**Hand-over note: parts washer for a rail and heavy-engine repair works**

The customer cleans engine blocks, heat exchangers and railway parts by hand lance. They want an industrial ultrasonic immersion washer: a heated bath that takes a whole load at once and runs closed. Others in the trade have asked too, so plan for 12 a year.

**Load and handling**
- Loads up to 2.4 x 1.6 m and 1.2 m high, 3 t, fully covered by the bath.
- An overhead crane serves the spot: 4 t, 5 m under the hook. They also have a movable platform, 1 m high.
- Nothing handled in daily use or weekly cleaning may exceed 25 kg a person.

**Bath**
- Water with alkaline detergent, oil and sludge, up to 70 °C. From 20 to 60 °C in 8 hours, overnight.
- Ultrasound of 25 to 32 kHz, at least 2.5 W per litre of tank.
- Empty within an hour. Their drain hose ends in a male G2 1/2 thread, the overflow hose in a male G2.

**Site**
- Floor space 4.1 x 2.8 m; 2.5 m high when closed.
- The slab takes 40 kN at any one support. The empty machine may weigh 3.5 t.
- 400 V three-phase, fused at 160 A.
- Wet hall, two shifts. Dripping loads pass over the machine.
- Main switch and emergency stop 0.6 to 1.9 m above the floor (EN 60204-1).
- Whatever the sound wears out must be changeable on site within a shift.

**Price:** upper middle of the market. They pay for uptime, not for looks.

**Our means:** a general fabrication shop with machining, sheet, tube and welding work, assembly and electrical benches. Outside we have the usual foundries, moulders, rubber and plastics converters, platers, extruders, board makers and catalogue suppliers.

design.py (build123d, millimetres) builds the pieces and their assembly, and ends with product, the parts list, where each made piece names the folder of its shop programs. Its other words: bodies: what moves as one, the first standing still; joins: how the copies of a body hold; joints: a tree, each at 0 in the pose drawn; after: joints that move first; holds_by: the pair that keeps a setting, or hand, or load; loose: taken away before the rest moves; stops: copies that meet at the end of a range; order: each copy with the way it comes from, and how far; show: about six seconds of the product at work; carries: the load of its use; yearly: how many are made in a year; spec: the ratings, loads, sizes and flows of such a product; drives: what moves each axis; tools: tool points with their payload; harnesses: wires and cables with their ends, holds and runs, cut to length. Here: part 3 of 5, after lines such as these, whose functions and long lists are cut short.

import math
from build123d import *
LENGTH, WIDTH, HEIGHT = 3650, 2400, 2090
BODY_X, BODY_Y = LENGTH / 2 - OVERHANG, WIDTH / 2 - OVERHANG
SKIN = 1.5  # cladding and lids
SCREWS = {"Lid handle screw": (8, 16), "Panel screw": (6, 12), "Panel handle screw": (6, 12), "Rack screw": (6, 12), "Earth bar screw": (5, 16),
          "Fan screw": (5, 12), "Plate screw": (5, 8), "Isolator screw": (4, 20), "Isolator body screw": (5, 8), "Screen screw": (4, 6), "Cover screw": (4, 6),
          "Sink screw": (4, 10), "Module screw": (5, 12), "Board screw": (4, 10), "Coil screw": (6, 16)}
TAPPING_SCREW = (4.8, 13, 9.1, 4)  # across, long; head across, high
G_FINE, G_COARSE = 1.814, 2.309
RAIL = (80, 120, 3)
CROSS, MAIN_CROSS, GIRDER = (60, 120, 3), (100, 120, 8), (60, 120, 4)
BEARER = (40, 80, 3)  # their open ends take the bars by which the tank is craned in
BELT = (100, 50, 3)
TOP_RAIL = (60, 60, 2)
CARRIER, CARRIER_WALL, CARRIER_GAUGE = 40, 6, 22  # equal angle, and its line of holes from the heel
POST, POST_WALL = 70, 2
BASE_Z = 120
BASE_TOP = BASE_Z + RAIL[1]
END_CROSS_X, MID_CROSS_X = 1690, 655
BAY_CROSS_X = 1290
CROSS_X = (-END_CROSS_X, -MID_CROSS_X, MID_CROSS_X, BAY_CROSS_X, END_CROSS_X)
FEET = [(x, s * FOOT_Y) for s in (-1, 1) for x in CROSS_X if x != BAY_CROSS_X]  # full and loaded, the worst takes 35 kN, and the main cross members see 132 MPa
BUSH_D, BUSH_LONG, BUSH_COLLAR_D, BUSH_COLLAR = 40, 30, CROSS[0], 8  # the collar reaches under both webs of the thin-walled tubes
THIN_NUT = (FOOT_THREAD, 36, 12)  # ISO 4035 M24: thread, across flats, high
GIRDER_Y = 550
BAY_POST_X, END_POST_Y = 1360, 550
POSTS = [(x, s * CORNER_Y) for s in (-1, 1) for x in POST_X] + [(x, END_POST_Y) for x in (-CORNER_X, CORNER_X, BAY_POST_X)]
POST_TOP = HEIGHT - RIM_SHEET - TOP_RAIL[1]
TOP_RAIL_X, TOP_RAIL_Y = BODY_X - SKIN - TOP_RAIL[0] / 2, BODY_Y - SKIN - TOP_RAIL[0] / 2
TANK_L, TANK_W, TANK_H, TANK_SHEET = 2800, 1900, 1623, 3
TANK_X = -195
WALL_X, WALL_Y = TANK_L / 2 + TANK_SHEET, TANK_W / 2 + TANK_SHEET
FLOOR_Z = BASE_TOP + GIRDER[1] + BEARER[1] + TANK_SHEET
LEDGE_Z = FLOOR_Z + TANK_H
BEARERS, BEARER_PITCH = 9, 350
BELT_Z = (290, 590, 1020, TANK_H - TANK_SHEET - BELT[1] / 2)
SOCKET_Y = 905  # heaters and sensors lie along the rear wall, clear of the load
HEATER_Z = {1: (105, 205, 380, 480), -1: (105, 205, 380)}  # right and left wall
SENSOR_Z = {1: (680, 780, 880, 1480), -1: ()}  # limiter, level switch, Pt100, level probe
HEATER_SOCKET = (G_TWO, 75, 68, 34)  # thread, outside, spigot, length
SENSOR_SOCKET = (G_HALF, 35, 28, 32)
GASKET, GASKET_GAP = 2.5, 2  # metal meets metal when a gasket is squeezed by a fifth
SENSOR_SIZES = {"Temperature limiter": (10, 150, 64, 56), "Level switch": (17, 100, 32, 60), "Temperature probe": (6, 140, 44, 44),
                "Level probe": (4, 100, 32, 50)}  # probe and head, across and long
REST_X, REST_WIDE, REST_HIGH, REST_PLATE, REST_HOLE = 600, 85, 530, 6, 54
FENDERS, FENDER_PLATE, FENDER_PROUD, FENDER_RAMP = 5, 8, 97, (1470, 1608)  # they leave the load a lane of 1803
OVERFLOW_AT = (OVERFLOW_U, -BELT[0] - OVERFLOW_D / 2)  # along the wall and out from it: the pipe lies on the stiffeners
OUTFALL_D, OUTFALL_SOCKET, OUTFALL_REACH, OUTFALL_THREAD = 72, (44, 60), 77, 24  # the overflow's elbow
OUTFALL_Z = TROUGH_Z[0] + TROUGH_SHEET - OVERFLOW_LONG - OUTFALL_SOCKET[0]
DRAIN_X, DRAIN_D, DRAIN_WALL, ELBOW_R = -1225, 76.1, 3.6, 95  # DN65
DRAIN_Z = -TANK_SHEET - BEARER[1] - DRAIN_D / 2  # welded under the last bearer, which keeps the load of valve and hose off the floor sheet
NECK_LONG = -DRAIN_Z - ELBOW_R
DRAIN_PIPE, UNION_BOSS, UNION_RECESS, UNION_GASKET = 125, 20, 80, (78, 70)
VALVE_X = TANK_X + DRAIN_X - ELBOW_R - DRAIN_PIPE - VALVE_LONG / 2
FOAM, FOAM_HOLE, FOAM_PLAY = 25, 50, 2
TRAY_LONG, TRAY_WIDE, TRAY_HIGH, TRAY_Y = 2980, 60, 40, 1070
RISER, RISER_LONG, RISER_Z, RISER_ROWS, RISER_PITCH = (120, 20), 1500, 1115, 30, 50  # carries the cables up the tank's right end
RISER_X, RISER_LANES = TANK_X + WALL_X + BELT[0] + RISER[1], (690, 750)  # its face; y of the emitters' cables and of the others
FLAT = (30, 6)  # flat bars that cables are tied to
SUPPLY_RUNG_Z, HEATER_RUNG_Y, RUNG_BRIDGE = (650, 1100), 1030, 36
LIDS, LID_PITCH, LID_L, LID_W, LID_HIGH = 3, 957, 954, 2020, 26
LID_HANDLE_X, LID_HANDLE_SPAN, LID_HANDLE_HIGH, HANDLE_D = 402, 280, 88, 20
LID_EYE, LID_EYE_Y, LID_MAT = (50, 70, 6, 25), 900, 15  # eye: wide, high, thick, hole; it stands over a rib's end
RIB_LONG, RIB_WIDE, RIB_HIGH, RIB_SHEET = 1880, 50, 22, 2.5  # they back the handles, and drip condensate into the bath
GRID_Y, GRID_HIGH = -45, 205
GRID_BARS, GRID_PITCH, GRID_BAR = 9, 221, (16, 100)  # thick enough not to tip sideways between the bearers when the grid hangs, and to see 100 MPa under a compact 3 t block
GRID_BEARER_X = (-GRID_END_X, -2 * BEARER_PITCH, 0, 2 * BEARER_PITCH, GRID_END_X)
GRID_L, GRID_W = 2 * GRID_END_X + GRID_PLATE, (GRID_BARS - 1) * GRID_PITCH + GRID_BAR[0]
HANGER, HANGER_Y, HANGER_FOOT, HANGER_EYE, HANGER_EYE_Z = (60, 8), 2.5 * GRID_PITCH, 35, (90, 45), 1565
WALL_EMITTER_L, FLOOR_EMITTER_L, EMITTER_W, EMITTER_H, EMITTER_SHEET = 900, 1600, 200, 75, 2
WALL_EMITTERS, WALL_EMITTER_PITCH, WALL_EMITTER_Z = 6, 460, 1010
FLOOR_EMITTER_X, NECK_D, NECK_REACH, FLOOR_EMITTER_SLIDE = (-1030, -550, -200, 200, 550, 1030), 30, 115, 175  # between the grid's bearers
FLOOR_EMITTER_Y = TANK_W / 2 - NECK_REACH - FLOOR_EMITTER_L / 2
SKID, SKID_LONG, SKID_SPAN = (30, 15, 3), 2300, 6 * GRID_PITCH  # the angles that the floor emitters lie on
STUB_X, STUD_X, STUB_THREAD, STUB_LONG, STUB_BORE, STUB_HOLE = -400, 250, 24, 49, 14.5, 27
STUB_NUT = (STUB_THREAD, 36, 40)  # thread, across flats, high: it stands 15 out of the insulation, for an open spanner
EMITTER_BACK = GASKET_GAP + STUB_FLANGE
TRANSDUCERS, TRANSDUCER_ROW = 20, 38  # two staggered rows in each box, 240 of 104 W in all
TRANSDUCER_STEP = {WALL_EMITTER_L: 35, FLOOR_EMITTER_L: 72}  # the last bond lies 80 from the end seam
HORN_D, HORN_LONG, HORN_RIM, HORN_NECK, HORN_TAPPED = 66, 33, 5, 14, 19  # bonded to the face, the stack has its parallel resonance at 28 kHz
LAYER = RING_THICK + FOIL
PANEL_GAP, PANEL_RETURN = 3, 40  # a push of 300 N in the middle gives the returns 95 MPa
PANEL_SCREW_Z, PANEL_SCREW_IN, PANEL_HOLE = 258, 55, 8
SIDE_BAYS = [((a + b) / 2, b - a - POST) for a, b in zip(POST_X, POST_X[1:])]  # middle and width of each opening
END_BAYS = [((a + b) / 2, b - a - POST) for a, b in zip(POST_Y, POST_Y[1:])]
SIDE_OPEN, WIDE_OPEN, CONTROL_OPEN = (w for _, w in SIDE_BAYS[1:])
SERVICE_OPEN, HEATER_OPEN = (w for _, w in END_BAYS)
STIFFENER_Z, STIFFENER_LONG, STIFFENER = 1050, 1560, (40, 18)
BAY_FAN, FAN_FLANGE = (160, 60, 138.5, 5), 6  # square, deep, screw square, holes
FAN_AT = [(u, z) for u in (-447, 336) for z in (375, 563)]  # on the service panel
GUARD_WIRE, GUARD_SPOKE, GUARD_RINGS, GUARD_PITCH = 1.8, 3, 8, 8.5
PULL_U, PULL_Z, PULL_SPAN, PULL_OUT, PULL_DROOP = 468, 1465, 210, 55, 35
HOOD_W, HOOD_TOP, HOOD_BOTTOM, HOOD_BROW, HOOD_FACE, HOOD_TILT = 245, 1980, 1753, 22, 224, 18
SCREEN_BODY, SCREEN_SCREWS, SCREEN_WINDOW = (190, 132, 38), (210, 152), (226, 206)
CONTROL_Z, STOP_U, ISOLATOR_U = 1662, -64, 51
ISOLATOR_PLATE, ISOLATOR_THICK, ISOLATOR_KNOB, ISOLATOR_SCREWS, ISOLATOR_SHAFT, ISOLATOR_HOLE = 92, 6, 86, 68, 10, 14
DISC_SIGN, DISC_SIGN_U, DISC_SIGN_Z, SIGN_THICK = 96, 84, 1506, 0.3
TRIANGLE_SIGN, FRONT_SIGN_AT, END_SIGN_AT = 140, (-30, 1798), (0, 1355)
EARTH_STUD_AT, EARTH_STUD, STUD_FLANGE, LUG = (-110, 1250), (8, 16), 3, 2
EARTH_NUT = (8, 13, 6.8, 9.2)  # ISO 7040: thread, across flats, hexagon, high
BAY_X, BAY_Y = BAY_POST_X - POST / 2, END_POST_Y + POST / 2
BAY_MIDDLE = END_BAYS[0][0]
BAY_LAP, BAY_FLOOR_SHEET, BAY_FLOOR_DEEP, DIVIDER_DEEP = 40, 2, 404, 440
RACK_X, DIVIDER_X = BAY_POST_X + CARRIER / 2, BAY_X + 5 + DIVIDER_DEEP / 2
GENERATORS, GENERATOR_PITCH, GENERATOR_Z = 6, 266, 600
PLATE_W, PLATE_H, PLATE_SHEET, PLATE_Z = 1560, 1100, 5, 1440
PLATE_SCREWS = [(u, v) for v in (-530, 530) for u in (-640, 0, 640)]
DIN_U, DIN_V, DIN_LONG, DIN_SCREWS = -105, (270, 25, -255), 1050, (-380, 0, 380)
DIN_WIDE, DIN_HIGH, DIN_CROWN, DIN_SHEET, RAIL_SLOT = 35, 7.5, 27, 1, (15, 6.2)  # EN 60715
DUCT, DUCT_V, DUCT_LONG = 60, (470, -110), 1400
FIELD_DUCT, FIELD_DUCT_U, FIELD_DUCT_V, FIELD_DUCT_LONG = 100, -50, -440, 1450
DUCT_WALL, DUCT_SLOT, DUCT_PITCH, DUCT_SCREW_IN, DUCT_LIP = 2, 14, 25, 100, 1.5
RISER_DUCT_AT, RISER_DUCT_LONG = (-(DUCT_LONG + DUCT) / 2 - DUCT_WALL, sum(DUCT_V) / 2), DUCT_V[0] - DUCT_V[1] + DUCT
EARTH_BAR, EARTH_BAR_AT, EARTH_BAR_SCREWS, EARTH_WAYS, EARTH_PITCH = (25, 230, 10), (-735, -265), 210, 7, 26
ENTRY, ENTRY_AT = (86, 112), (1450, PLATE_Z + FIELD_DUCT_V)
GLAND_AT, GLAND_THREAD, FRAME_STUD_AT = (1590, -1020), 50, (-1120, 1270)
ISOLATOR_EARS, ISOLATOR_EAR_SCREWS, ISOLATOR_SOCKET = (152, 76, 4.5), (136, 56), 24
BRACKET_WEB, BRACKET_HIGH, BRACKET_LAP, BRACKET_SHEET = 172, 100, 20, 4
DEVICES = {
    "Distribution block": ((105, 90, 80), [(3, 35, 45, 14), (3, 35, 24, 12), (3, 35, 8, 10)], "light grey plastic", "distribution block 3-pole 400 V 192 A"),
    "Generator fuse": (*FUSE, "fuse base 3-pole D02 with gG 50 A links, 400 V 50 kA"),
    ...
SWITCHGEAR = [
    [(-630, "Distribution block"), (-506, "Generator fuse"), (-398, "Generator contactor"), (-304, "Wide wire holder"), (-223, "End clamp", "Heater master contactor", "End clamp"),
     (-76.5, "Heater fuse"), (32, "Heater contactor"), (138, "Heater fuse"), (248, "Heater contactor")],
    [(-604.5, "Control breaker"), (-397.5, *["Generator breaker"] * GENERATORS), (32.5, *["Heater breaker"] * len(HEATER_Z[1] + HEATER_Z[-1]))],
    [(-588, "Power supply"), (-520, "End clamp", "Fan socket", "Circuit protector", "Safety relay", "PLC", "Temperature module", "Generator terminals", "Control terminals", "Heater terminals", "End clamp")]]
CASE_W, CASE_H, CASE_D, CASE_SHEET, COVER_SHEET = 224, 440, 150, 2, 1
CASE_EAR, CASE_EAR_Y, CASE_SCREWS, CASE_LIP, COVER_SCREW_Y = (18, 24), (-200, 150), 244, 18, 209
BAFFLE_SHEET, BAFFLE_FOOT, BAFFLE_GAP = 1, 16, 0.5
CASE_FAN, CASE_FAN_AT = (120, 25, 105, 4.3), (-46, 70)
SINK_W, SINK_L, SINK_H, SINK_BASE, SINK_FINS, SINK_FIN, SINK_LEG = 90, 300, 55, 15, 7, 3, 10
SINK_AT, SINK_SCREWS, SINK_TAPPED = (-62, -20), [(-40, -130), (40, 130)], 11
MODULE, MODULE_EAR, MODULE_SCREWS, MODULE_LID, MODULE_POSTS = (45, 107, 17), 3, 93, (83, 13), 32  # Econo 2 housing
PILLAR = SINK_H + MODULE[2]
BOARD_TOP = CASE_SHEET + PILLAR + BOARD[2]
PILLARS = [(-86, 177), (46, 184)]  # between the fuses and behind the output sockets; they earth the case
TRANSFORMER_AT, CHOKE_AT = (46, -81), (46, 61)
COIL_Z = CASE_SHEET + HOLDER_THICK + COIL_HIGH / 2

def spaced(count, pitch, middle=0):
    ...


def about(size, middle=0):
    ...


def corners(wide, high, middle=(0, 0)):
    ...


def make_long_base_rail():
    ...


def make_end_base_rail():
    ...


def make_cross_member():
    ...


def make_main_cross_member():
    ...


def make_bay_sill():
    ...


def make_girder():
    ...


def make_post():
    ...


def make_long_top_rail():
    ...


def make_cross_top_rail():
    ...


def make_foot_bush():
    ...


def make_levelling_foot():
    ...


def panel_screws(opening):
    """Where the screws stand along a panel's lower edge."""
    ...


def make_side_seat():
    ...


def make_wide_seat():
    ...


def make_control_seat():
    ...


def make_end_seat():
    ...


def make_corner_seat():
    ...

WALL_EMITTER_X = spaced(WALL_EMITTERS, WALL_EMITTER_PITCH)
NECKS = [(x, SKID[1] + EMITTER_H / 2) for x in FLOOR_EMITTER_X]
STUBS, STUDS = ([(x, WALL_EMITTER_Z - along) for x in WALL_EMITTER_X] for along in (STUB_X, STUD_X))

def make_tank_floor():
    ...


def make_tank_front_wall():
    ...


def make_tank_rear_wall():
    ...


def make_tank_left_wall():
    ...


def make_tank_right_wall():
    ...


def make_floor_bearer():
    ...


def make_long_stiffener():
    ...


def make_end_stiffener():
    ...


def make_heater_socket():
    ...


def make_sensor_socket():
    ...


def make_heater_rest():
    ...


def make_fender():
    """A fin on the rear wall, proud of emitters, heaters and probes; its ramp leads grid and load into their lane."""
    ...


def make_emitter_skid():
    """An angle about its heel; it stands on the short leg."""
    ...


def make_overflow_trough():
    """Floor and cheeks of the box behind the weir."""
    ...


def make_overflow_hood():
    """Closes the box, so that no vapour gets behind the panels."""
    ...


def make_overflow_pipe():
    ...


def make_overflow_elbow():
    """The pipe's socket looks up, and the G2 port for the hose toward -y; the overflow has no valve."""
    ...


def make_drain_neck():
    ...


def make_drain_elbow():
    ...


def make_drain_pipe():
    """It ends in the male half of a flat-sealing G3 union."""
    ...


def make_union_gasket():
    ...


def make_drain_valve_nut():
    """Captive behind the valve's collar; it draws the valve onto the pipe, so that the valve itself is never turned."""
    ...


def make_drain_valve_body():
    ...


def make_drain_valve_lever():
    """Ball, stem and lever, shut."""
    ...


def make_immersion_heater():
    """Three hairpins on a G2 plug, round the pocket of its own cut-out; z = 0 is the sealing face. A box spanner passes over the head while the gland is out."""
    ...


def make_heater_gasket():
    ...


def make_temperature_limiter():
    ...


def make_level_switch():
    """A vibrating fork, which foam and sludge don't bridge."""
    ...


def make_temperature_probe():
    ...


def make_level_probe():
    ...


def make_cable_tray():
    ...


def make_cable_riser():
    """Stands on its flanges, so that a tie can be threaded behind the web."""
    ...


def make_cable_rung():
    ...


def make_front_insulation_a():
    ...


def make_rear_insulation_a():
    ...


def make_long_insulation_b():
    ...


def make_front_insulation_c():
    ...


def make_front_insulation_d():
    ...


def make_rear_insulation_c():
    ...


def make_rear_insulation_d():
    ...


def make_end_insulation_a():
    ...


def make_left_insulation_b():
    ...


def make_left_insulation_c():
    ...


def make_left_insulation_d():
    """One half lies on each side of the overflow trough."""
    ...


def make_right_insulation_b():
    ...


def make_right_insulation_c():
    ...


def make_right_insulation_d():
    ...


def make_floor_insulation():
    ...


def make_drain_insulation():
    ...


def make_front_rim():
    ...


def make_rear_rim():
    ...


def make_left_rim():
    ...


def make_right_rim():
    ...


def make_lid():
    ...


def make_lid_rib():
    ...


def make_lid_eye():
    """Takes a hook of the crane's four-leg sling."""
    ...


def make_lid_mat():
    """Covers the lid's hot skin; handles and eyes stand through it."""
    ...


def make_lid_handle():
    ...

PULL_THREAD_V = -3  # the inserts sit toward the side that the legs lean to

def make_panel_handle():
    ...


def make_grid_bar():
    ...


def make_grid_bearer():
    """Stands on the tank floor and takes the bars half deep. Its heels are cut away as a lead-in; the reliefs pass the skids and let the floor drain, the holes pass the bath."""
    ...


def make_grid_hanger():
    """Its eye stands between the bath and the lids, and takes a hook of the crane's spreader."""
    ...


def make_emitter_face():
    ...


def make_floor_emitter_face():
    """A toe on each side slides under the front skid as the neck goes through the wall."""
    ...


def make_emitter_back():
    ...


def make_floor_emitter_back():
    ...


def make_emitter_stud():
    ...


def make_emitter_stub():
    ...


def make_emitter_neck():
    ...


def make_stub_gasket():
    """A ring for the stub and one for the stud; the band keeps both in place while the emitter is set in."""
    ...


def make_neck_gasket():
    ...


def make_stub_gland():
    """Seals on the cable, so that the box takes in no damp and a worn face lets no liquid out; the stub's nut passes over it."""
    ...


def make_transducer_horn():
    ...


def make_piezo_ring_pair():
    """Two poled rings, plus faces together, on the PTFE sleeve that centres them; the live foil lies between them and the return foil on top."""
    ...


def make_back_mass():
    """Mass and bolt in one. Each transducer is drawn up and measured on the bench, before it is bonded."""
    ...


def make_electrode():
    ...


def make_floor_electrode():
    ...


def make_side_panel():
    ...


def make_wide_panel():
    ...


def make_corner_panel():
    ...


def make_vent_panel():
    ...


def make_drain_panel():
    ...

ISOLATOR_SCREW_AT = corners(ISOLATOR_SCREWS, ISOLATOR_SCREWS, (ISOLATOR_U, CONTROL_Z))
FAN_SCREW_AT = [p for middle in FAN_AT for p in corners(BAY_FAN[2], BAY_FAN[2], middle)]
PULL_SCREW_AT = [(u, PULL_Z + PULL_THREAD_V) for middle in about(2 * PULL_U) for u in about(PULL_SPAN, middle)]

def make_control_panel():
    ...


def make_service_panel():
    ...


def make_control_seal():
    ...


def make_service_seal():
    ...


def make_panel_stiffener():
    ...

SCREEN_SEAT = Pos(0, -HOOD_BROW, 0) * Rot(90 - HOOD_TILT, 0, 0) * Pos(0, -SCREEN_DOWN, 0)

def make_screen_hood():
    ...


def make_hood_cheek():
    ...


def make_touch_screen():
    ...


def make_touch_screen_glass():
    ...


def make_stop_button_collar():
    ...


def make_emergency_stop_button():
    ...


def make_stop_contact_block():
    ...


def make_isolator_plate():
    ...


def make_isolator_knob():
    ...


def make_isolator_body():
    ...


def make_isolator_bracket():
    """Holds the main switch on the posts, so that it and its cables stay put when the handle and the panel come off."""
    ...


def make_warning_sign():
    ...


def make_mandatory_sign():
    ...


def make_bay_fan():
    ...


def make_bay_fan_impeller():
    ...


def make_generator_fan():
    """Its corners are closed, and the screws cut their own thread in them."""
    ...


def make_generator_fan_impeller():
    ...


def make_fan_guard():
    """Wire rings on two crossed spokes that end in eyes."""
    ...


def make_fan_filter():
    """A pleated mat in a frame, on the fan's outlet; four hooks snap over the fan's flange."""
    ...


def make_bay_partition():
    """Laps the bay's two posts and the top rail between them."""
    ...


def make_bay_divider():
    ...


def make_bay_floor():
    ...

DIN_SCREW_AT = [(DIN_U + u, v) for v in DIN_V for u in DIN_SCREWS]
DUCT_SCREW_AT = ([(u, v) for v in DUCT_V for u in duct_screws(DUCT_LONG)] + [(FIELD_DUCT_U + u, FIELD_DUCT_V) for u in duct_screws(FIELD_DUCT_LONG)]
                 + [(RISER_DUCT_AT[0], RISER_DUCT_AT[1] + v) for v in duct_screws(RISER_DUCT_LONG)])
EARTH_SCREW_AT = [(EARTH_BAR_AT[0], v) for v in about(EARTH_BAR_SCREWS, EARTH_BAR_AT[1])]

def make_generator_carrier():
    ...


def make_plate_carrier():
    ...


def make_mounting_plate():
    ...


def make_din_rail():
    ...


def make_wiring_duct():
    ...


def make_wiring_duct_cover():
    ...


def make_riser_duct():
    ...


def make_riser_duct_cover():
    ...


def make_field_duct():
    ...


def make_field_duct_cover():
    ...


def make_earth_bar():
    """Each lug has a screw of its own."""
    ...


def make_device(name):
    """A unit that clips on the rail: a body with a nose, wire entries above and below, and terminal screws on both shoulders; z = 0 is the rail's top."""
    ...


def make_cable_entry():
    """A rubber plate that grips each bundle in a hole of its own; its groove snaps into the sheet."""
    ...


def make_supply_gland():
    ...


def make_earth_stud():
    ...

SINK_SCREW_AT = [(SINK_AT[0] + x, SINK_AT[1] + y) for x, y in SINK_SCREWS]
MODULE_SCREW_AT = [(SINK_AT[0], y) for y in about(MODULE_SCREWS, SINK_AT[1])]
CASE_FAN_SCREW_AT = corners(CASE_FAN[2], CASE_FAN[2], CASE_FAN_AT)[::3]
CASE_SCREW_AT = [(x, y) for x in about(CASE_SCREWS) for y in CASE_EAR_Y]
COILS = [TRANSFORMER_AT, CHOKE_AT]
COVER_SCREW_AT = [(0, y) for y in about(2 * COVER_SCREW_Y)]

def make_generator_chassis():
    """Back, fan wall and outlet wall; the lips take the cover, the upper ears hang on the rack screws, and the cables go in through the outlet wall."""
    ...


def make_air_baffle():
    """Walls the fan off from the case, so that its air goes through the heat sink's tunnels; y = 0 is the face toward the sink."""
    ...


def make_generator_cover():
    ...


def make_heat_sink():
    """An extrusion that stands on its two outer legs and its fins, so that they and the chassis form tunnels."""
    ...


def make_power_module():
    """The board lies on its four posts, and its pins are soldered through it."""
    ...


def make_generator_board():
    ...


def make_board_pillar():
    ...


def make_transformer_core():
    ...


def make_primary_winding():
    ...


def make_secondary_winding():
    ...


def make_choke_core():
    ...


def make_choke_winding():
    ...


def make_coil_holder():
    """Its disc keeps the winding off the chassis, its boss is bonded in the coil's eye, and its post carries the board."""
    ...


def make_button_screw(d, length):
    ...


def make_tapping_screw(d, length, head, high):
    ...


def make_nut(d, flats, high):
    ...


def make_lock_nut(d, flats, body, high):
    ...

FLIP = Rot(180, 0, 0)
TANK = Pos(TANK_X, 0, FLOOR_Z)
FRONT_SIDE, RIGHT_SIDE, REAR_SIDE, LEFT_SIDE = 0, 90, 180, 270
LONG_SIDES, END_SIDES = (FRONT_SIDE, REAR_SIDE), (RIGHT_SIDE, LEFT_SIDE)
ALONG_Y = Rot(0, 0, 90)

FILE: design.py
def side(angle, distance, z=0):
    """On one of the four sides: x runs along it, and -y points outward."""
    return Rot(0, 0, angle) * Pos(0, -distance, z)


def facing(origin, z_dir, x_dir):
    return Plane(origin, x_dir=x_dir, z_dir=z_dir).location


def outside(wall, points, off=0):
    return [wall * Pos(u, -off, z) * Rot(90, 0, 0) for u, z in points]


def inside(wall, points, off=0):
    return [wall * Pos(u, SKIN + off, z) * Rot(-90, 0, 0) for u, z in points]


def on(frames, z=0, points=((0, 0),), turn=Location()):
    """The points at height z in each of the frames."""
    return [frame * Pos(x, y, z) * turn for frame in frames for x, y in points]


FRONT_WALLS = [Pos(x, 0, 0) * side(FRONT_SIDE, BODY_Y) for x, _ in SIDE_BAYS]
REAR_WALLS = [Pos(x, 0, 0) * side(REAR_SIDE, BODY_Y) for x, _ in SIDE_BAYS]
RIGHT_WALLS = [Pos(0, y, 0) * side(RIGHT_SIDE, BODY_X) for y, _ in END_BAYS]
LEFT_WALLS = [Pos(0, y, 0) * side(LEFT_SIDE, BODY_X) for y, _ in END_BAYS]
CONTROL_WALL, SERVICE_WALL, DRAIN_WALL_AT = FRONT_WALLS[3], RIGHT_WALLS[0], LEFT_WALLS[0]
SEATS = {"Side seat": (SIDE_OPEN, FRONT_WALLS[:2] + REAR_WALLS[:2]), "Wide seat": (WIDE_OPEN, [FRONT_WALLS[2], REAR_WALLS[2]]),
         "Control seat": (CONTROL_OPEN, [CONTROL_WALL, REAR_WALLS[3]]), "End seat": (SERVICE_OPEN, [SERVICE_WALL, DRAIN_WALL_AT]),
         "Corner seat": (HEATER_OPEN, [RIGHT_WALLS[1], LEFT_WALLS[1]])}
TANK_ENDS = {1: TANK * side(RIGHT_SIDE, WALL_X), -1: TANK * side(LEFT_SIDE, WALL_X)}
TANK_FRONT, TANK_REAR = (TANK * side(angle, WALL_Y) for angle in LONG_SIDES)
HEATERS = [place for end, wall in TANK_ENDS.items() for place in outside(wall, [(end * SOCKET_Y, z) for z in HEATER_Z[end]])]
SENSORS = outside(TANK_ENDS[1], [(SOCKET_Y, z) for z in SENSOR_Z[1]])
FLOOR_BAYS = [TANK * Pos(x, 0, -TANK_SHEET) for x in spaced(BEARERS - 1, BEARER_PITCH)]
TURNED_OVER = TANK * side(RIGHT_SIDE, -WALL_X - FOAM)  # a sheet of insulation on the left wall
LID_FRAMES = [Pos(x, 0, LEDGE_Z) for x in spaced(LIDS, LID_PITCH, TANK_X)]
FLOOR_BOXES = on([TANK], SKID[1], [(x, FLOOR_EMITTER_Y) for x in FLOOR_EMITTER_X], Rot(0, 0, -90))
WALL_BOXES = [TANK * facing((x, TANK_W / 2 - EMITTER_BACK, WALL_EMITTER_Z), (0, -1, 0), (0, 0, -1)) for x in WALL_EMITTER_X]
EMITTERS, EMITTER_LENGTHS = FLOOR_BOXES + WALL_BOXES, [FLOOR_EMITTER_L] * len(FLOOR_BOXES) + [WALL_EMITTER_L] * len(WALL_BOXES)
NECK_PORTS, STUB_PORTS, STUD_PORTS = ([TANK * facing((x, TANK_W / 2, z), (0, -1, 0), (0, 0, -1)) for x, z in ports] for ports in (NECKS, STUBS, STUDS))
FACES = on(EMITTERS, EMITTER_H - EMITTER_SHEET, turn=FLIP)  # the dry side of each radiating face
STACKS = [face * Pos(x, 0, 0) * Rot(0, 0, 180 * k) * Pos(0, TRANSDUCER_ROW, 0)
          for face, box in zip(FACES, EMITTER_LENGTHS) for k, x in enumerate(spaced(TRANSDUCERS, TRANSDUCER_STEP[box]))]
DRAIN = TANK * facing((DRAIN_X - ELBOW_R, 0, DRAIN_Z), (-1, 0, 0), (0, 1, 0))
OUTFALL = TANK_ENDS[-1] * Pos(*OVERFLOW_AT, OUTFALL_Z)
SWITCH = outside(CONTROL_WALL, [(ISOLATOR_U, CONTROL_Z)], -SKIN - BRACKET_SHEET)
HOOD = CONTROL_WALL * Pos(0, 0, HOOD_TOP)
RACK = facing((RACK_X, BAY_MIDDLE, 0), (1, 0, 0), (0, 1, 0))
CASES = on([RACK], 0, [(u, GENERATOR_Z) for u in spaced(GENERATORS, GENERATOR_PITCH)])
FAN_WALLS = [case * Pos(0, -CASE_H / 2, 0) for case in CASES]
PLATE = RACK * Pos(0, PLATE_Z, 0)
DIVIDER = Pos(DIVIDER_X, BAY_Y + SKIN, 0)
EARTH_STUDS = [facing((BAY_POST_X + POST / 2, *FRAME_STUD_AT), (1, 0, 0), (0, 1, 0)), *inside(CONTROL_WALL, [EARTH_STUD_AT]), *inside(SERVICE_WALL, [(0, STIFFENER_Z)], SKIN)]
BASE_MIDDLE, TOP_MIDDLE = BASE_Z + RAIL[1] / 2, POST_TOP + TOP_RAIL[1] / 2

PLACES = {
    "Long base rail": [side(a, BODY_Y - RAIL[0] / 2, BASE_MIDDLE) for a in LONG_SIDES],
    "End base rail": [side(a, BODY_X - RAIL[0] / 2, BASE_MIDDLE) for a in END_SIDES],
    "Cross member": [Pos(x, 0, BASE_MIDDLE) * ALONG_Y for x in CROSS_X if abs(x) != MID_CROSS_X],
    "Main cross member": [Pos(x, 0, BASE_MIDDLE) * ALONG_Y for x in about(2 * MID_CROSS_X)],
    "Bay sill": [Pos((BAY_CROSS_X + END_CROSS_X) / 2, BAY_Y - RAIL[0] / 2, BASE_MIDDLE)],
    "Girder": [Pos((BAY_CROSS_X - END_CROSS_X) / 2, y, BASE_TOP + GIRDER[1] / 2) for y in about(2 * GIRDER_Y)],
    "Foot bush": [Pos(x, y, BASE_Z) for x, y in FEET],
    "Foot lock nut": [Pos(x, y, BASE_Z - BUSH_COLLAR) * FLIP for x, y in FEET],
    "Levelling foot": [Pos(x, y, 0) for x, y in FEET],
    "Post": [facing((x, y, (BASE_TOP + POST_TOP) / 2), (math.copysign(1, x), 0, 0), (0, 0, 1)) for x, y in POSTS],
    "Long top rail": [side(a, TOP_RAIL_Y, TOP_MIDDLE) for a in LONG_SIDES],
    "Cross top rail": [Pos(x, 0, TOP_MIDDLE) * ALONG_Y for x in (-TOP_RAIL_X, TOP_RAIL_X, BAY_X + TOP_RAIL[0] / 2)],
    **{name: [wall * Pos(0, SKIN, BASE_TOP) for wall in walls] for name, (_, walls) in SEATS.items()},
    "Tank floor": [TANK],
    "Tank front wall": [TANK * side(FRONT_SIDE, TANK_W / 2)],
    "Tank rear wall": [TANK * side(REAR_SIDE, TANK_W / 2)],
    "Tank left wall": [TANK * side(LEFT_SIDE, TANK_L / 2)],
    "Tank right wall": [TANK * side(RIGHT_SIDE, TANK_L / 2)],
    "Floor bearer": [TANK * Pos(x, 0, -TANK_SHEET - BEARER[1] / 2) * ALONG_Y for x in spaced(BEARERS, BEARER_PITCH)],
    "Long stiffener": [TANK * side(a, WALL_Y + BELT[0] / 2, z) for a in LONG_SIDES for z in BELT_Z],
    "End stiffener": [TANK * side(a, WALL_X + BELT[0] / 2, z) for a in END_SIDES for z in BELT_Z],
    "Heater socket": HEATERS,
    "Sensor socket": SENSORS,
    "Heater rest": [TANK * Pos(x, TANK_W / 2, 0) for x in about(2 * REST_X)],
    "Fender": [TANK * Pos(x, TANK_W / 2, 0) for x in spaced(FENDERS, WALL_EMITTER_PITCH)],
    "Emitter skid": on([TANK], SKID[1], [(0, y + SKID[0] / 2) for y in about(SKID_SPAN, GRID_Y)], FLIP),
    **dict.fromkeys(("Overflow trough", "Overflow hood"), [TANK_ENDS[-1]]),
    "Overflow pipe": on([OUTFALL], OUTFALL_SOCKET[0]),
    "Overflow elbow": [OUTFALL],
    "Drain neck": [TANK * Pos(DRAIN_X, 0, -NECK_LONG)],
    "Drain elbow": [TANK * Pos(DRAIN_X, 0, -NECK_LONG)],
    "Drain pipe": [DRAIN],
    "Union gasket": on([DRAIN], DRAIN_PIPE - GASKET_GAP),
    **dict.fromkeys(("Drain valve body", "Drain valve lever", "Drain valve nut"), [Pos(VALVE_X, 0, FLOOR_Z + DRAIN_Z)]),
    "Heater gasket": on(HEATERS, HEATER_SOCKET[3] - GASKET_GAP),
    "Immersion heater": on(HEATERS, HEATER_SOCKET[3]),
    **{name: on([socket], SENSOR_SOCKET[3]) for name, socket in zip(SENSOR_SIZES, SENSORS)},
    "Cable tray": [Pos(TANK_X, TRAY_Y, BASE_TOP), *(TANK * Pos(0, TRAY_Y, z + BELT[1] / 2) for z in BELT_Z[1:3])],
    "Cable riser": [facing((RISER_X, sum(RISER_LANES) / 2, RISER_Z), (-1, 0, 0), (0, 0, 1))],
    "Cable rung": [*inside(CONTROL_WALL, [(0, z) for z in SUPPLY_RUNG_Z], PANEL_RETURN + FLAT[1] - SKIN),
                   outside(TANK_ENDS[-1], [(-HEATER_RUNG_Y, sum(BELT_Z[:2]) / 2)], BELT[0])[0] * ALONG_Y],
    "Front insulation A": [TANK_FRONT],
    "Rear insulation A": [TANK_REAR],
    "Long insulation B": [TANK_FRONT, TANK_REAR],
    "Front insulation C": [TANK_FRONT],
    "Front insulation D": [TANK_FRONT],
    "Rear insulation C": [TANK_REAR],
    "Rear insulation D": [TANK_REAR],
    "End insulation A": [TANK_ENDS[1], TURNED_OVER],
    **{f"{name} insulation {band}": [TANK_ENDS[end]] for name, end, bands in (("Left", -1, "BC"), ("Right", 1, "BCD")) for band in bands},
    "Left insulation D": [TANK_ENDS[-1], TURNED_OVER],
    "Floor insulation": FLOOR_BAYS[1:],
    "Drain insulation": [FLOOR_BAYS[0], FLOOR_BAYS[0] * Rot(0, 0, 180)],
    "Front rim": [side(FRONT_SIDE, WIDTH / 2, HEIGHT)],
    "Rear rim": [side(REAR_SIDE, WIDTH / 2, HEIGHT)],
    "Left rim": [side(LEFT_SIDE, LENGTH / 2, HEIGHT)],
    "Right rim": [side(RIGHT_SIDE, LENGTH / 2, HEIGHT)],
    "Lid": LID_FRAMES,
    "Lid rib": on(LID_FRAMES, LID_HIGH - SKIN, [(x, 0) for x in spaced(3, LID_HANDLE_X)]),
    "Lid eye": on(LID_FRAMES, LID_HIGH, corners(2 * LID_HANDLE_X, 2 * LID_EYE_Y)),
    "Lid mat": on(LID_FRAMES, LID_HIGH),
    "Lid handle": on(LID_FRAMES, LID_HIGH, [(x, 0) for x in about(2 * LID_HANDLE_X)], ALONG_Y),
    "Lid handle screw": on(LID_FRAMES, LID_HIGH - SKIN - RIB_SHEET, corners(2 * LID_HANDLE_X, LID_HANDLE_SPAN), FLIP),
    "Grid bearer": on([TANK], 0, [(x, GRID_Y) for x in GRID_BEARER_X]),
    "Grid bar": on([TANK], GRID_HIGH - GRID_BAR[1] / 2, [(0, y) for y in spaced(GRID_BARS, GRID_PITCH, GRID_Y)]),
    "Grid hanger": on([TANK], 0, corners(GRID_L + HANGER[1], 2 * HANGER_Y, (0, GRID_Y))),
    **dict.fromkeys(("Floor emitter face", "Floor emitter back"), FLOOR_BOXES),
    **dict.fromkeys(("Emitter face", "Emitter back"), WALL_BOXES),
    **dict.fromkeys(("Emitter neck", "Neck gasket"), NECK_PORTS),
    "Emitter stub": STUB_PORTS,
    "Emitter stud": STUD_PORTS,
    "Stub gland": on(NECK_PORTS + STUB_PORTS, GASKET_GAP - STUB_LONG, turn=FLIP),
    "Stub gasket": on(WALL_BOXES, -EMITTER_BACK),
    "Stub nut": on(NECK_PORTS + STUB_PORTS + STUD_PORTS, -TANK_SHEET, turn=FLIP),
    "Transducer horn": STACKS,
    "Piezo ring pair": on(STACKS, HORN_LONG),
    "Back mass": on(STACKS, HORN_LONG + 2 * LAYER),
    **{name: [face * Pos(0, 0, HORN_LONG + k * LAYER) for face in faces for k in (1, 2)]
       for name, faces in (("Floor electrode", FACES[:len(FLOOR_BOXES)]), ("Electrode", FACES[len(FLOOR_BOXES):]))},
    "Side panel": SEATS["Side seat"][1],
    "Wide panel": SEATS["Wide seat"][1],
    "Corner panel": SEATS["Corner seat"][1],
    "Control panel": [CONTROL_WALL],
    "Vent panel": [REAR_WALLS[3]],
    "Service panel": [SERVICE_WALL],
    "Drain panel": [DRAIN_WALL_AT],
    "Control seal": [CONTROL_WALL],
    "Service seal": [SERVICE_WALL],
    "Panel stiffener": inside(SERVICE_WALL, [(0, STIFFENER_Z), (0, PULL_Z + PULL_THREAD_V)]) + inside(DRAIN_WALL_AT, [(0, STIFFENER_Z)]),
    "Panel screw": [place for opening, walls in SEATS.values() for wall in walls for place in outside(wall, [(u, PANEL_SCREW_Z) for u in panel_screws(opening)])],
    "Panel handle": outside(SERVICE_WALL, [(u, PULL_Z) for u in about(2 * PULL_U)]),
    "Panel handle screw": inside(SERVICE_WALL, PULL_SCREW_AT, SKIN),
    "Bay fan": inside(SERVICE_WALL, FAN_AT),
    "Bay fan impeller": inside(SERVICE_WALL, FAN_AT),
    "Fan guard": outside(SERVICE_WALL, FAN_AT),
    "Fan filter": inside(SERVICE_WALL, FAN_AT, BAY_FAN[1]),
    "Fan screw": outside(SERVICE_WALL, FAN_SCREW_AT, GUARD_SPOKE),
    "Screen hood": [HOOD],
    "Hood cheek": [HOOD * Pos(x, 0, 0) for x in about(HOOD_W - SKIN)],
    "Touch screen": [HOOD * SCREEN_SEAT],
    "Touch screen glass": [HOOD * SCREEN_SEAT],
    "Screen screw": on([HOOD * SCREEN_SEAT], -SKIN, corners(*SCREEN_SCREWS), FLIP),
    "Stop button collar": outside(CONTROL_WALL, [(STOP_U, CONTROL_Z)]),
    "Emergency stop button": outside(CONTROL_WALL, [(STOP_U, CONTROL_Z)]),
    "Stop contact block": outside(CONTROL_WALL, [(STOP_U, CONTROL_Z)], -SKIN),
    "Isolator plate": outside(CONTROL_WALL, [(ISOLATOR_U, CONTROL_Z)]),
    "Isolator knob": outside(CONTROL_WALL, [(ISOLATOR_U, CONTROL_Z)]),
    "Isolator bracket": [CONTROL_WALL * Pos(0, 0, CONTROL_Z)],
    "Isolator body": SWITCH,
    "Isolator body screw": on(SWITCH, -ISOLATOR_EARS[2], corners(*ISOLATOR_EAR_SCREWS), FLIP),
    "Isolator screw": outside(CONTROL_WALL, ISOLATOR_SCREW_AT, ISOLATOR_THICK),
    "Warning sign": outside(FRONT_WALLS[1], [FRONT_SIGN_AT]) + outside(SERVICE_WALL, [END_SIGN_AT]),
    "Mandatory sign": outside(CONTROL_WALL, [(u, DISC_SIGN_Z) for u in about(2 * DISC_SIGN_U)]),
    "Bay partition": [Pos(BAY_X, BAY_MIDDLE, 0)],
    "Bay divider": [DIVIDER],
    "Bay floor": [Pos(BAY_X, BAY_MIDDLE, BASE_TOP)],
    "Generator carrier": on([RACK], 0, [(0, GENERATOR_Z + y + CARRIER_GAUGE) for y in CASE_EAR_Y], FLIP),
    "Plate carrier": on([PLATE], 0, [(0, v + CARRIER_GAUGE) for _, v in PLATE_SCREWS[1::3]], FLIP),
    "Cable entry": outside(DIVIDER, [(ENTRY_AT[0] - DIVIDER_X, ENTRY_AT[1])], SKIN),
    "Supply gland": [Pos(*GLAND_AT, BASE_TOP + BAY_FLOOR_SHEET)],
    "Gland nut": [Pos(*GLAND_AT, BASE_TOP) * FLIP],
    "Earth stud": EARTH_STUDS,
    "Earth nut": on(EARTH_STUDS, STUD_FLANGE + LUG),
    "Mounting plate": [PLATE],
    "Rack screw": on([PLATE], PLATE_SHEET, PLATE_SCREWS) + on(CASES, CASE_SHEET, CASE_SCREW_AT),
    "DIN rail": on([PLATE], PLATE_SHEET, [(DIN_U, v) for v in DIN_V]),
    **dict.fromkeys(("Wiring duct", "Wiring duct cover"), on([PLATE], PLATE_SHEET, [(0, v) for v in DUCT_V])),
    **dict.fromkeys(("Riser duct", "Riser duct cover"), on([PLATE], PLATE_SHEET, [RISER_DUCT_AT], ALONG_Y)),
    **dict.fromkeys(("Field duct", "Field duct cover"), on([PLATE], PLATE_SHEET, [(FIELD_DUCT_U, FIELD_DUCT_V)])),
    "Plate screw": on([PLATE], PLATE_SHEET + DIN_SHEET, DIN_SCREW_AT) + on([PLATE], PLATE_SHEET + DUCT_WALL, DUCT_SCREW_AT),
    "Earth bar": on([PLATE], PLATE_SHEET, [EARTH_BAR_AT]),
    "Earth bar screw": on([PLATE], PLATE_SHEET + EARTH_BAR[2], EARTH_SCREW_AT),
    "Generator chassis": CASES,
    "Air baffle": on(CASES, 0, [(0, SINK_AT[1] - SINK_L / 2 - BAFFLE_GAP)]),
    "Generator cover": CASES,
    "Cover screw": on(CASES, CASE_D + COVER_SHEET, COVER_SCREW_AT),
    "Generator fan": [place for wall in FAN_WALLS for place in inside(wall, [CASE_FAN_AT], CASE_SHEET - SKIN)],
    "Generator fan impeller": [place for wall in FAN_WALLS for place in inside(wall, [CASE_FAN_AT], CASE_SHEET - SKIN)],
    "Generator fan screw": [place for wall in FAN_WALLS for place in outside(wall, CASE_FAN_SCREW_AT)],
    "Heat sink": on(CASES, CASE_SHEET, [SINK_AT]),
    "Sink screw": on(CASES, 0, SINK_SCREW_AT, FLIP),
    "Power module": on(CASES, CASE_SHEET + SINK_H, [SINK_AT]),
    "Module screw": on(CASES, CASE_SHEET + SINK_H + MODULE_EAR, MODULE_SCREW_AT),
    "Board pillar": on(CASES, CASE_SHEET, PILLARS),
    "Generator board": on(CASES, CASE_SHEET + PILLAR),
    "Board screw": on(CASES, BOARD_TOP, PILLARS + COILS),
    **{name: on(CASES, COIL_Z, [TRANSFORMER_AT]) for name in ("Transformer core", "Primary winding", "Secondary winding")},
    **{name: on(CASES, COIL_Z, [CHOKE_AT]) for name in ("Choke core", "Choke winding")},
    "Coil holder": on(CASES, CASE_SHEET, COILS),
    "Coil screw": on(CASES, 0, COILS, FLIP),
}
RAIL_OF = {}

for rail, rows in enumerate(SWITCHGEAR):
    for edge, *devices in rows:
        for device in devices:
            width = DEVICES[device][0][0]
            PLACES.setdefault(device, []).append(PLATE * Pos(edge + width / 2, DIN_V[rail], PLATE_SHEET + DIN_HIGH))
            RAIL_OF[f"{device}-{len(PLACES[device])}"] = f"DIN rail-{rail + 1}"
            edge += width


def placed(name, piece):
    return [place * piece for place in PLACES[name]]


if __name__ == "__main__":
    assembly = Compound(children=[
        *placed("Long base rail", make_long_base_rail()),  # Long base rail
        *placed("End base rail", make_end_base_rail()),  # End base rail
        *placed("Cross member", make_cross_member()),  # Cross member
        *placed("Main cross member", make_main_cross_member()),  # Main cross member
        *placed("Bay sill", make_bay_sill()),  # Bay sill
        *placed("Girder", make_girder()),  # Girder
        *placed("Foot bush", make_foot_bush()),  # Foot bush
        *placed("Foot lock nut", make_nut(*THIN_NUT)),  # Foot lock nut
        *placed("Levelling foot", make_levelling_foot()),  # Levelling foot
        *placed("Post", make_post()),  # Post
        *placed("Long top rail", make_long_top_rail()),  # Long top rail
        *placed("Cross top rail", make_cross_top_rail()),  # Cross top rail
        *placed("Side seat", make_side_seat()),  # Side seat
        *placed("Wide seat", make_wide_seat()),  # Wide seat
        *placed("Control seat", make_control_seat()),  # Control seat
        *placed("End seat", make_end_seat()),  # End seat
        *placed("Corner seat", make_corner_seat()),  # Corner seat
        *placed("Tank floor", make_tank_floor()),  # Tank floor
        *placed("Tank front wall", make_tank_front_wall()),  # Tank front wall
        *placed("Tank rear wall", make_tank_rear_wall()),  # Tank rear wall
        *placed("Tank left wall", make_tank_left_wall()),  # Tank left wall
        *placed("Tank right wall", make_tank_right_wall()),  # Tank right wall
        *placed("Floor bearer", make_floor_bearer()),  # Floor bearer
        *placed("Long stiffener", make_long_stiffener()),  # Long stiffener
        *placed("End stiffener", make_end_stiffener()),  # End stiffener
        *placed("Heater socket", make_heater_socket()),  # Heater socket
        *placed("Sensor socket", make_sensor_socket()),  # Sensor socket
        *placed("Heater rest", make_heater_rest()),  # Heater rest
        *placed("Fender", make_fender()),  # Fender
        *placed("Emitter skid", make_emitter_skid()),  # Emitter skid
        *placed("Overflow trough", make_overflow_trough()),  # Overflow trough
        *placed("Overflow hood", make_overflow_hood()),  # Overflow hood
        *placed("Overflow pipe", make_overflow_pipe()),  # Overflow pipe
        *placed("Overflow elbow", make_overflow_elbow()),  # Overflow elbow
        *placed("Drain neck", make_drain_neck()),  # Drain neck
        *placed("Drain elbow", make_drain_elbow()),  # Drain elbow
        *placed("Drain pipe", make_drain_pipe()),  # Drain pipe
        *placed("Union gasket", make_union_gasket()),  # Union gasket
        *placed("Drain valve body", make_drain_valve_body()),  # Drain valve body
        *placed("Drain valve lever", make_drain_valve_lever()),  # Drain valve lever
        *placed("Drain valve nut", make_drain_valve_nut()),  # Drain valve nut
        *placed("Heater gasket", make_heater_gasket()),  # Heater gasket
        *placed("Immersion heater", make_immersion_heater()),  # Immersion heater
        *placed("Temperature limiter", make_temperature_limiter()),  # Temperature limiter
        *placed("Level switch", make_level_switch()),  # Level switch
        *placed("Temperature probe", make_temperature_probe()),  # Temperature probe
        *placed("Level probe", make_level_probe()),  # Level probe
        *placed("Cable tray", make_cable_tray()),  # Cable tray
        *placed("Cable riser", make_cable_riser()),  # Cable riser
        *placed("Cable rung", make_cable_rung()),  # Cable rung
        *placed("Front insulation A", make_front_insulation_a()),  # Front insulation A
        *placed("Rear insulation A", make_rear_insulation_a()),  # Rear insulation A
        *placed("Long insulation B", make_long_insulation_b()),  # Long insulation B
        *placed("Front insulation C", make_front_insulation_c()),  # Front insulation C
        *placed("Front insulation D", make_front_insulation_d()),  # Front insulation D
        *placed("Rear insulation C", make_rear_insulation_c()),  # Rear insulation C
        *placed("Rear insulation D", make_rear_insulation_d()),  # Rear insulation D
        *placed("End insulation A", make_end_insulation_a()),  # End insulation A
        *placed("Left insulation B", make_left_insulation_b()),  # Left insulation B
        *placed("Left insulation C", make_left_insulation_c()),  # Left insulation C
        *placed("Left insulation D", make_left_insulation_d()),  # Left insulation D
        *placed("Right insulation B", make_right_insulation_b()),  # Right insulation B
        *placed("Right insulation C", make_right_insulation_c()),  # Right insulation C
        *placed("Right insulation D", make_right_insulation_d()),  # Right insulation D
        *placed("Floor insulation", make_floor_insulation()),  # Floor insulation
        *placed("Drain insulation", make_drain_insulation()),  # Drain insulation
        *placed("Front rim", make_front_rim()),  # Front rim
        *placed("Rear rim", make_rear_rim()),  # Rear rim
        *placed("Left rim", make_left_rim()),  # Left rim
        *placed("Right rim", make_right_rim()),  # Right rim
        *placed("Lid", make_lid()),  # Lid
        *placed("Lid rib", make_lid_rib()),  # Lid rib
        *placed("Lid eye", make_lid_eye()),  # Lid eye
        *placed("Lid mat", make_lid_mat()),  # Lid mat
        *placed("Lid handle", make_lid_handle()),  # Lid handle
        *placed("Lid handle screw", make_button_screw(*SCREWS["Lid handle screw"])),  # Lid handle screw
        *placed("Grid bearer", make_grid_bearer()),  # Grid bearer
        *placed("Grid bar", make_grid_bar()),  # Grid bar
        *placed("Grid hanger", make_grid_hanger()),  # Grid hanger
        *placed("Floor emitter face", make_floor_emitter_face()),  # Floor emitter face
        *placed("Floor emitter back", make_floor_emitter_back()),  # Floor emitter back
        *placed("Emitter face", make_emitter_face()),  # Emitter face
        *placed("Emitter back", make_emitter_back()),  # Emitter back
        *placed("Emitter stub", make_emitter_stub()),  # Emitter stub
        *placed("Emitter stud", make_emitter_stud()),  # Emitter stud
        *placed("Emitter neck", make_emitter_neck()),  # Emitter neck
        *placed("Neck gasket", make_neck_gasket()),  # Neck gasket
        *placed("Stub gland", make_stub_gland()),  # Stub gland
        *placed("Stub gasket", make_stub_gasket()),  # Stub gasket
        *placed("Stub nut", make_nut(*STUB_NUT)),  # Stub nut
        *placed("Transducer horn", make_transducer_horn()),  # Transducer horn
        *placed("Piezo ring pair", make_piezo_ring_pair()),  # Piezo ring pair
        *placed("Electrode", make_electrode()),  # Electrode
        *placed("Floor electrode", make_floor_electrode()),  # Floor electrode
        *placed("Back mass", make_back_mass()),  # Back mass
        *placed("Side panel", make_side_panel()),  # Side panel
        *placed("Wide panel", make_wide_panel()),  # Wide panel
        *placed("Corner panel", make_corner_panel()),  # Corner panel
        *placed("Control panel", make_control_panel()),  # Control panel
        *placed("Vent panel", make_vent_panel()),  # Vent panel
        *placed("Service panel", make_service_panel()),  # Service panel
        *placed("Drain panel", make_drain_panel()),  # Drain panel
        *placed("Control seal", make_control_seal()),  # Control seal
        *placed("Service seal", make_service_seal()),  # Service seal
        *placed("Panel stiffener", make_panel_stiffener()),  # Panel stiffener
        *placed("Panel screw", make_button_screw(*SCREWS["Panel screw"])),  # Panel screw
        *placed("Panel handle", make_panel_handle()),  # Panel handle
        *placed("Panel handle screw", make_button_screw(*SCREWS["Panel handle screw"])),  # Panel handle screw
        *placed("Bay fan", make_bay_fan()),  # Bay fan
        *placed("Bay fan impeller", make_bay_fan_impeller()),  # Bay fan impeller
        *placed("Fan guard", make_fan_guard()),  # Fan guard
        *placed("Fan filter", make_fan_filter()),  # Fan filter
        *placed("Fan screw", make_button_screw(*SCREWS["Fan screw"])),  # Fan screw
        *placed("Screen hood", make_screen_hood()),  # Screen hood
        *placed("Hood cheek", make_hood_cheek()),  # Hood cheek
        *placed("Touch screen", make_touch_screen()),  # Touch screen
        *placed("Touch screen glass", make_touch_screen_glass()),  # Touch screen glass
        *placed("Screen screw", make_button_screw(*SCREWS["Screen screw"])),  # Screen screw
        *placed("Stop button collar", make_stop_button_collar()),  # Stop button collar
        *placed("Emergency stop button", make_emergency_stop_button()),  # Emergency stop button
        *placed("Stop contact block", make_stop_contact_block()),  # Stop contact block
        *placed("Isolator plate", make_isolator_plate()),  # Isolator plate
        *placed("Isolator knob", make_isolator_knob()),  # Isolator knob
        *placed("Isolator body", make_isolator_body()),  # Isolator body
        *placed("Isolator bracket", make_isolator_bracket()),  # Isolator bracket
        *placed("Isolator body screw", make_button_screw(*SCREWS["Isolator body screw"])),  # Isolator body screw
        *placed("Isolator screw", make_button_screw(*SCREWS["Isolator screw"])),  # Isolator screw
        *placed("Warning sign", make_warning_sign()),  # Warning sign
        *placed("Mandatory sign", make_mandatory_sign()),  # Mandatory sign
        *placed("Bay partition", make_bay_partition()),  # Bay partition
        *placed("Bay divider", make_bay_divider()),  # Bay divider
        *placed("Bay floor", make_bay_floor()),  # Bay floor
        *placed("Generator carrier", make_generator_carrier()),  # Generator carrier
        *placed("Plate carrier", make_plate_carrier()),  # Plate carrier
        *placed("Cable entry", make_cable_entry()),  # Cable entry
        *placed("Supply gland", make_supply_gland()),  # Supply gland
        *placed("Gland nut", make_nut(GLAND_THREAD, 60, 8)),  # Gland nut
        *placed("Earth stud", make_earth_stud()),  # Earth stud
        *placed("Earth nut", make_lock_nut(*EARTH_NUT)),  # Earth nut
        *placed("Mounting plate", make_mounting_plate()),  # Mounting plate
        *placed("Rack screw", make_button_screw(*SCREWS["Rack screw"])),  # Rack screw
        *placed("DIN rail", make_din_rail()),  # DIN rail
        *placed("Wiring duct", make_wiring_duct()),  # Wiring duct
        *placed("Wiring duct cover", make_wiring_duct_cover()),  # Wiring duct cover
        *placed("Riser duct", make_riser_duct()),  # Riser duct
        *placed("Riser duct cover", make_riser_duct_cover()),  # Riser duct cover
        *placed("Field duct", make_field_duct()),  # Field duct
        *placed("Field duct cover", make_field_duct_cover()),  # Field duct cover
        *placed("Plate screw", make_button_screw(*SCREWS["Plate screw"])),  # Plate screw
        *placed("Earth bar", make_earth_bar()),  # Earth bar
        *placed("Earth bar screw", make_button_screw(*SCREWS["Earth bar screw"])),  # Earth bar screw
        *placed("Generator chassis", make_generator_chassis()),  # Generator chassis
        *placed("Air baffle", make_air_baffle()),  # Air baffle
        *placed("Generator cover", make_generator_cover()),  # Generator cover
        *placed("Cover screw", make_button_screw(*SCREWS["Cover screw"])),  # Cover screw
        *placed("Generator fan", make_generator_fan()),  # Generator fan
        *placed("Generator fan impeller", make_generator_fan_impeller()),  # Generator fan impeller
        *placed("Generator fan screw", make_tapping_screw(*TAPPING_SCREW)),  # Generator fan screw
        *placed("Heat sink", make_heat_sink()),  # Heat sink
        *placed("Sink screw", make_button_screw(*SCREWS["Sink screw"])),  # Sink screw
        *placed("Power module", make_power_module()),  # Power module
        *placed("Module screw", make_button_screw(*SCREWS["Module screw"])),  # Module screw
        *placed("Board pillar", make_board_pillar()),  # Board pillar
        *placed("Generator board", make_generator_board()),  # Generator board
        *placed("Board screw", make_button_screw(*SCREWS["Board screw"])),  # Board screw
        *placed("Transformer core", make_transformer_core()),  # Transformer core
        *placed("Primary winding", make_primary_winding()),  # Primary winding
        *placed("Secondary winding", make_secondary_winding()),  # Secondary winding
        *placed("Choke core", make_choke_core()),  # Choke core
        *placed("Choke winding", make_choke_winding()),  # Choke winding
        *placed("Coil holder", make_coil_holder()),  # Coil holder
        *placed("Coil screw", make_button_screw(*SCREWS["Coil screw"])),  # Coil screw
        *placed("Distribution block", make_device("Distribution block")),  # Distribution block
        *placed("Heater breaker", make_device("Heater breaker")),  # Heater breaker
        *placed("Generator breaker", make_device("Generator breaker")),  # Generator breaker
        *placed("Control breaker", make_device("Control breaker")),  # Control breaker
        *placed("Heater master contactor", make_device("Heater master contactor")),  # Heater master contactor
        *placed("Heater contactor", make_device("Heater contactor")),  # Heater contactor
        *placed("Generator contactor", make_device("Generator contactor")),  # Generator contactor
        *placed("Power supply", make_device("Power supply")),  # Power supply
        *placed("Safety relay", make_device("Safety relay")),  # Safety relay
        *placed("Circuit protector", make_device("Circuit protector")),  # Circuit protector
        *placed("Fan socket", make_device("Fan socket")),  # Fan socket
        *placed("Generator terminals", make_device("Generator terminals")),  # Generator terminals
        *placed("Heater terminals", make_device("Heater terminals")),  # Heater terminals
        *placed("Control terminals", make_device("Control terminals")),  # Control terminals
        *placed("PLC", make_device("PLC")),  # PLC
        *placed("Temperature module", make_device("Temperature module")),  # Temperature module
        *placed("End clamp", make_device("End clamp")),  # End clamp
        *placed("Generator fuse", make_device("Generator fuse")),  # Generator fuse
        *placed("Heater fuse", make_device("Heater fuse")),  # Heater fuse
        *placed("Wide wire holder", make_device("Wide wire holder")),  # Wide wire holder
    ])


# ================================================================ the product
def every(*names):
    return [f"{name}-{k + 1}" for name in names for k in range(len(PLACES[name]))]


def share(name, k, count):
    """The copies of a piece that belong to the k-th of count like units."""
    copies = every(name)
    each = len(copies) // count
    return copies[k * each:(k + 1) * each]


def joined(kind, copies, hosts):
    """Each host takes an even share of the copies."""
    return [[copy, hosts[k * len(hosts) // len(copies)], kind] for k, copy in enumerate(copies)]


def crossed(kind, copies, hosts):
    return [[copy, host, kind] for copy in copies for host in hosts]


def point(frame, *at):
    return [round(v, 3) for v in (frame * Pos(*at)).position]


def way(frame, *along):
    return [round(v, 6) for v in (frame * Pos(*along)).position - frame.position]


def thread(male, d, pitch, start, end, at=((0, 0),)):
    return [{"male": male, "d": d, "pitch": pitch, "from": [x, y, start], "to": [x, y, end]} for x, y in at]


def port_thread(d, start, end):
    """A pipe thread inside a valve's end, along x."""
    return [{"male": False, "d": d, "pitch": G_COARSE, "from": [start, 0, 0], "to": [end, 0, 0]}]


def made(material, finish, *names, **more):
    return {name: {"folder": name.lower().replace(" ", "_"), "material": material, "finish": finish, **more} for name in names}


def bought(what, finish, material, grams, **more):
    return {"bought": what, "finish": finish, "material": material, "grams": grams, **more}
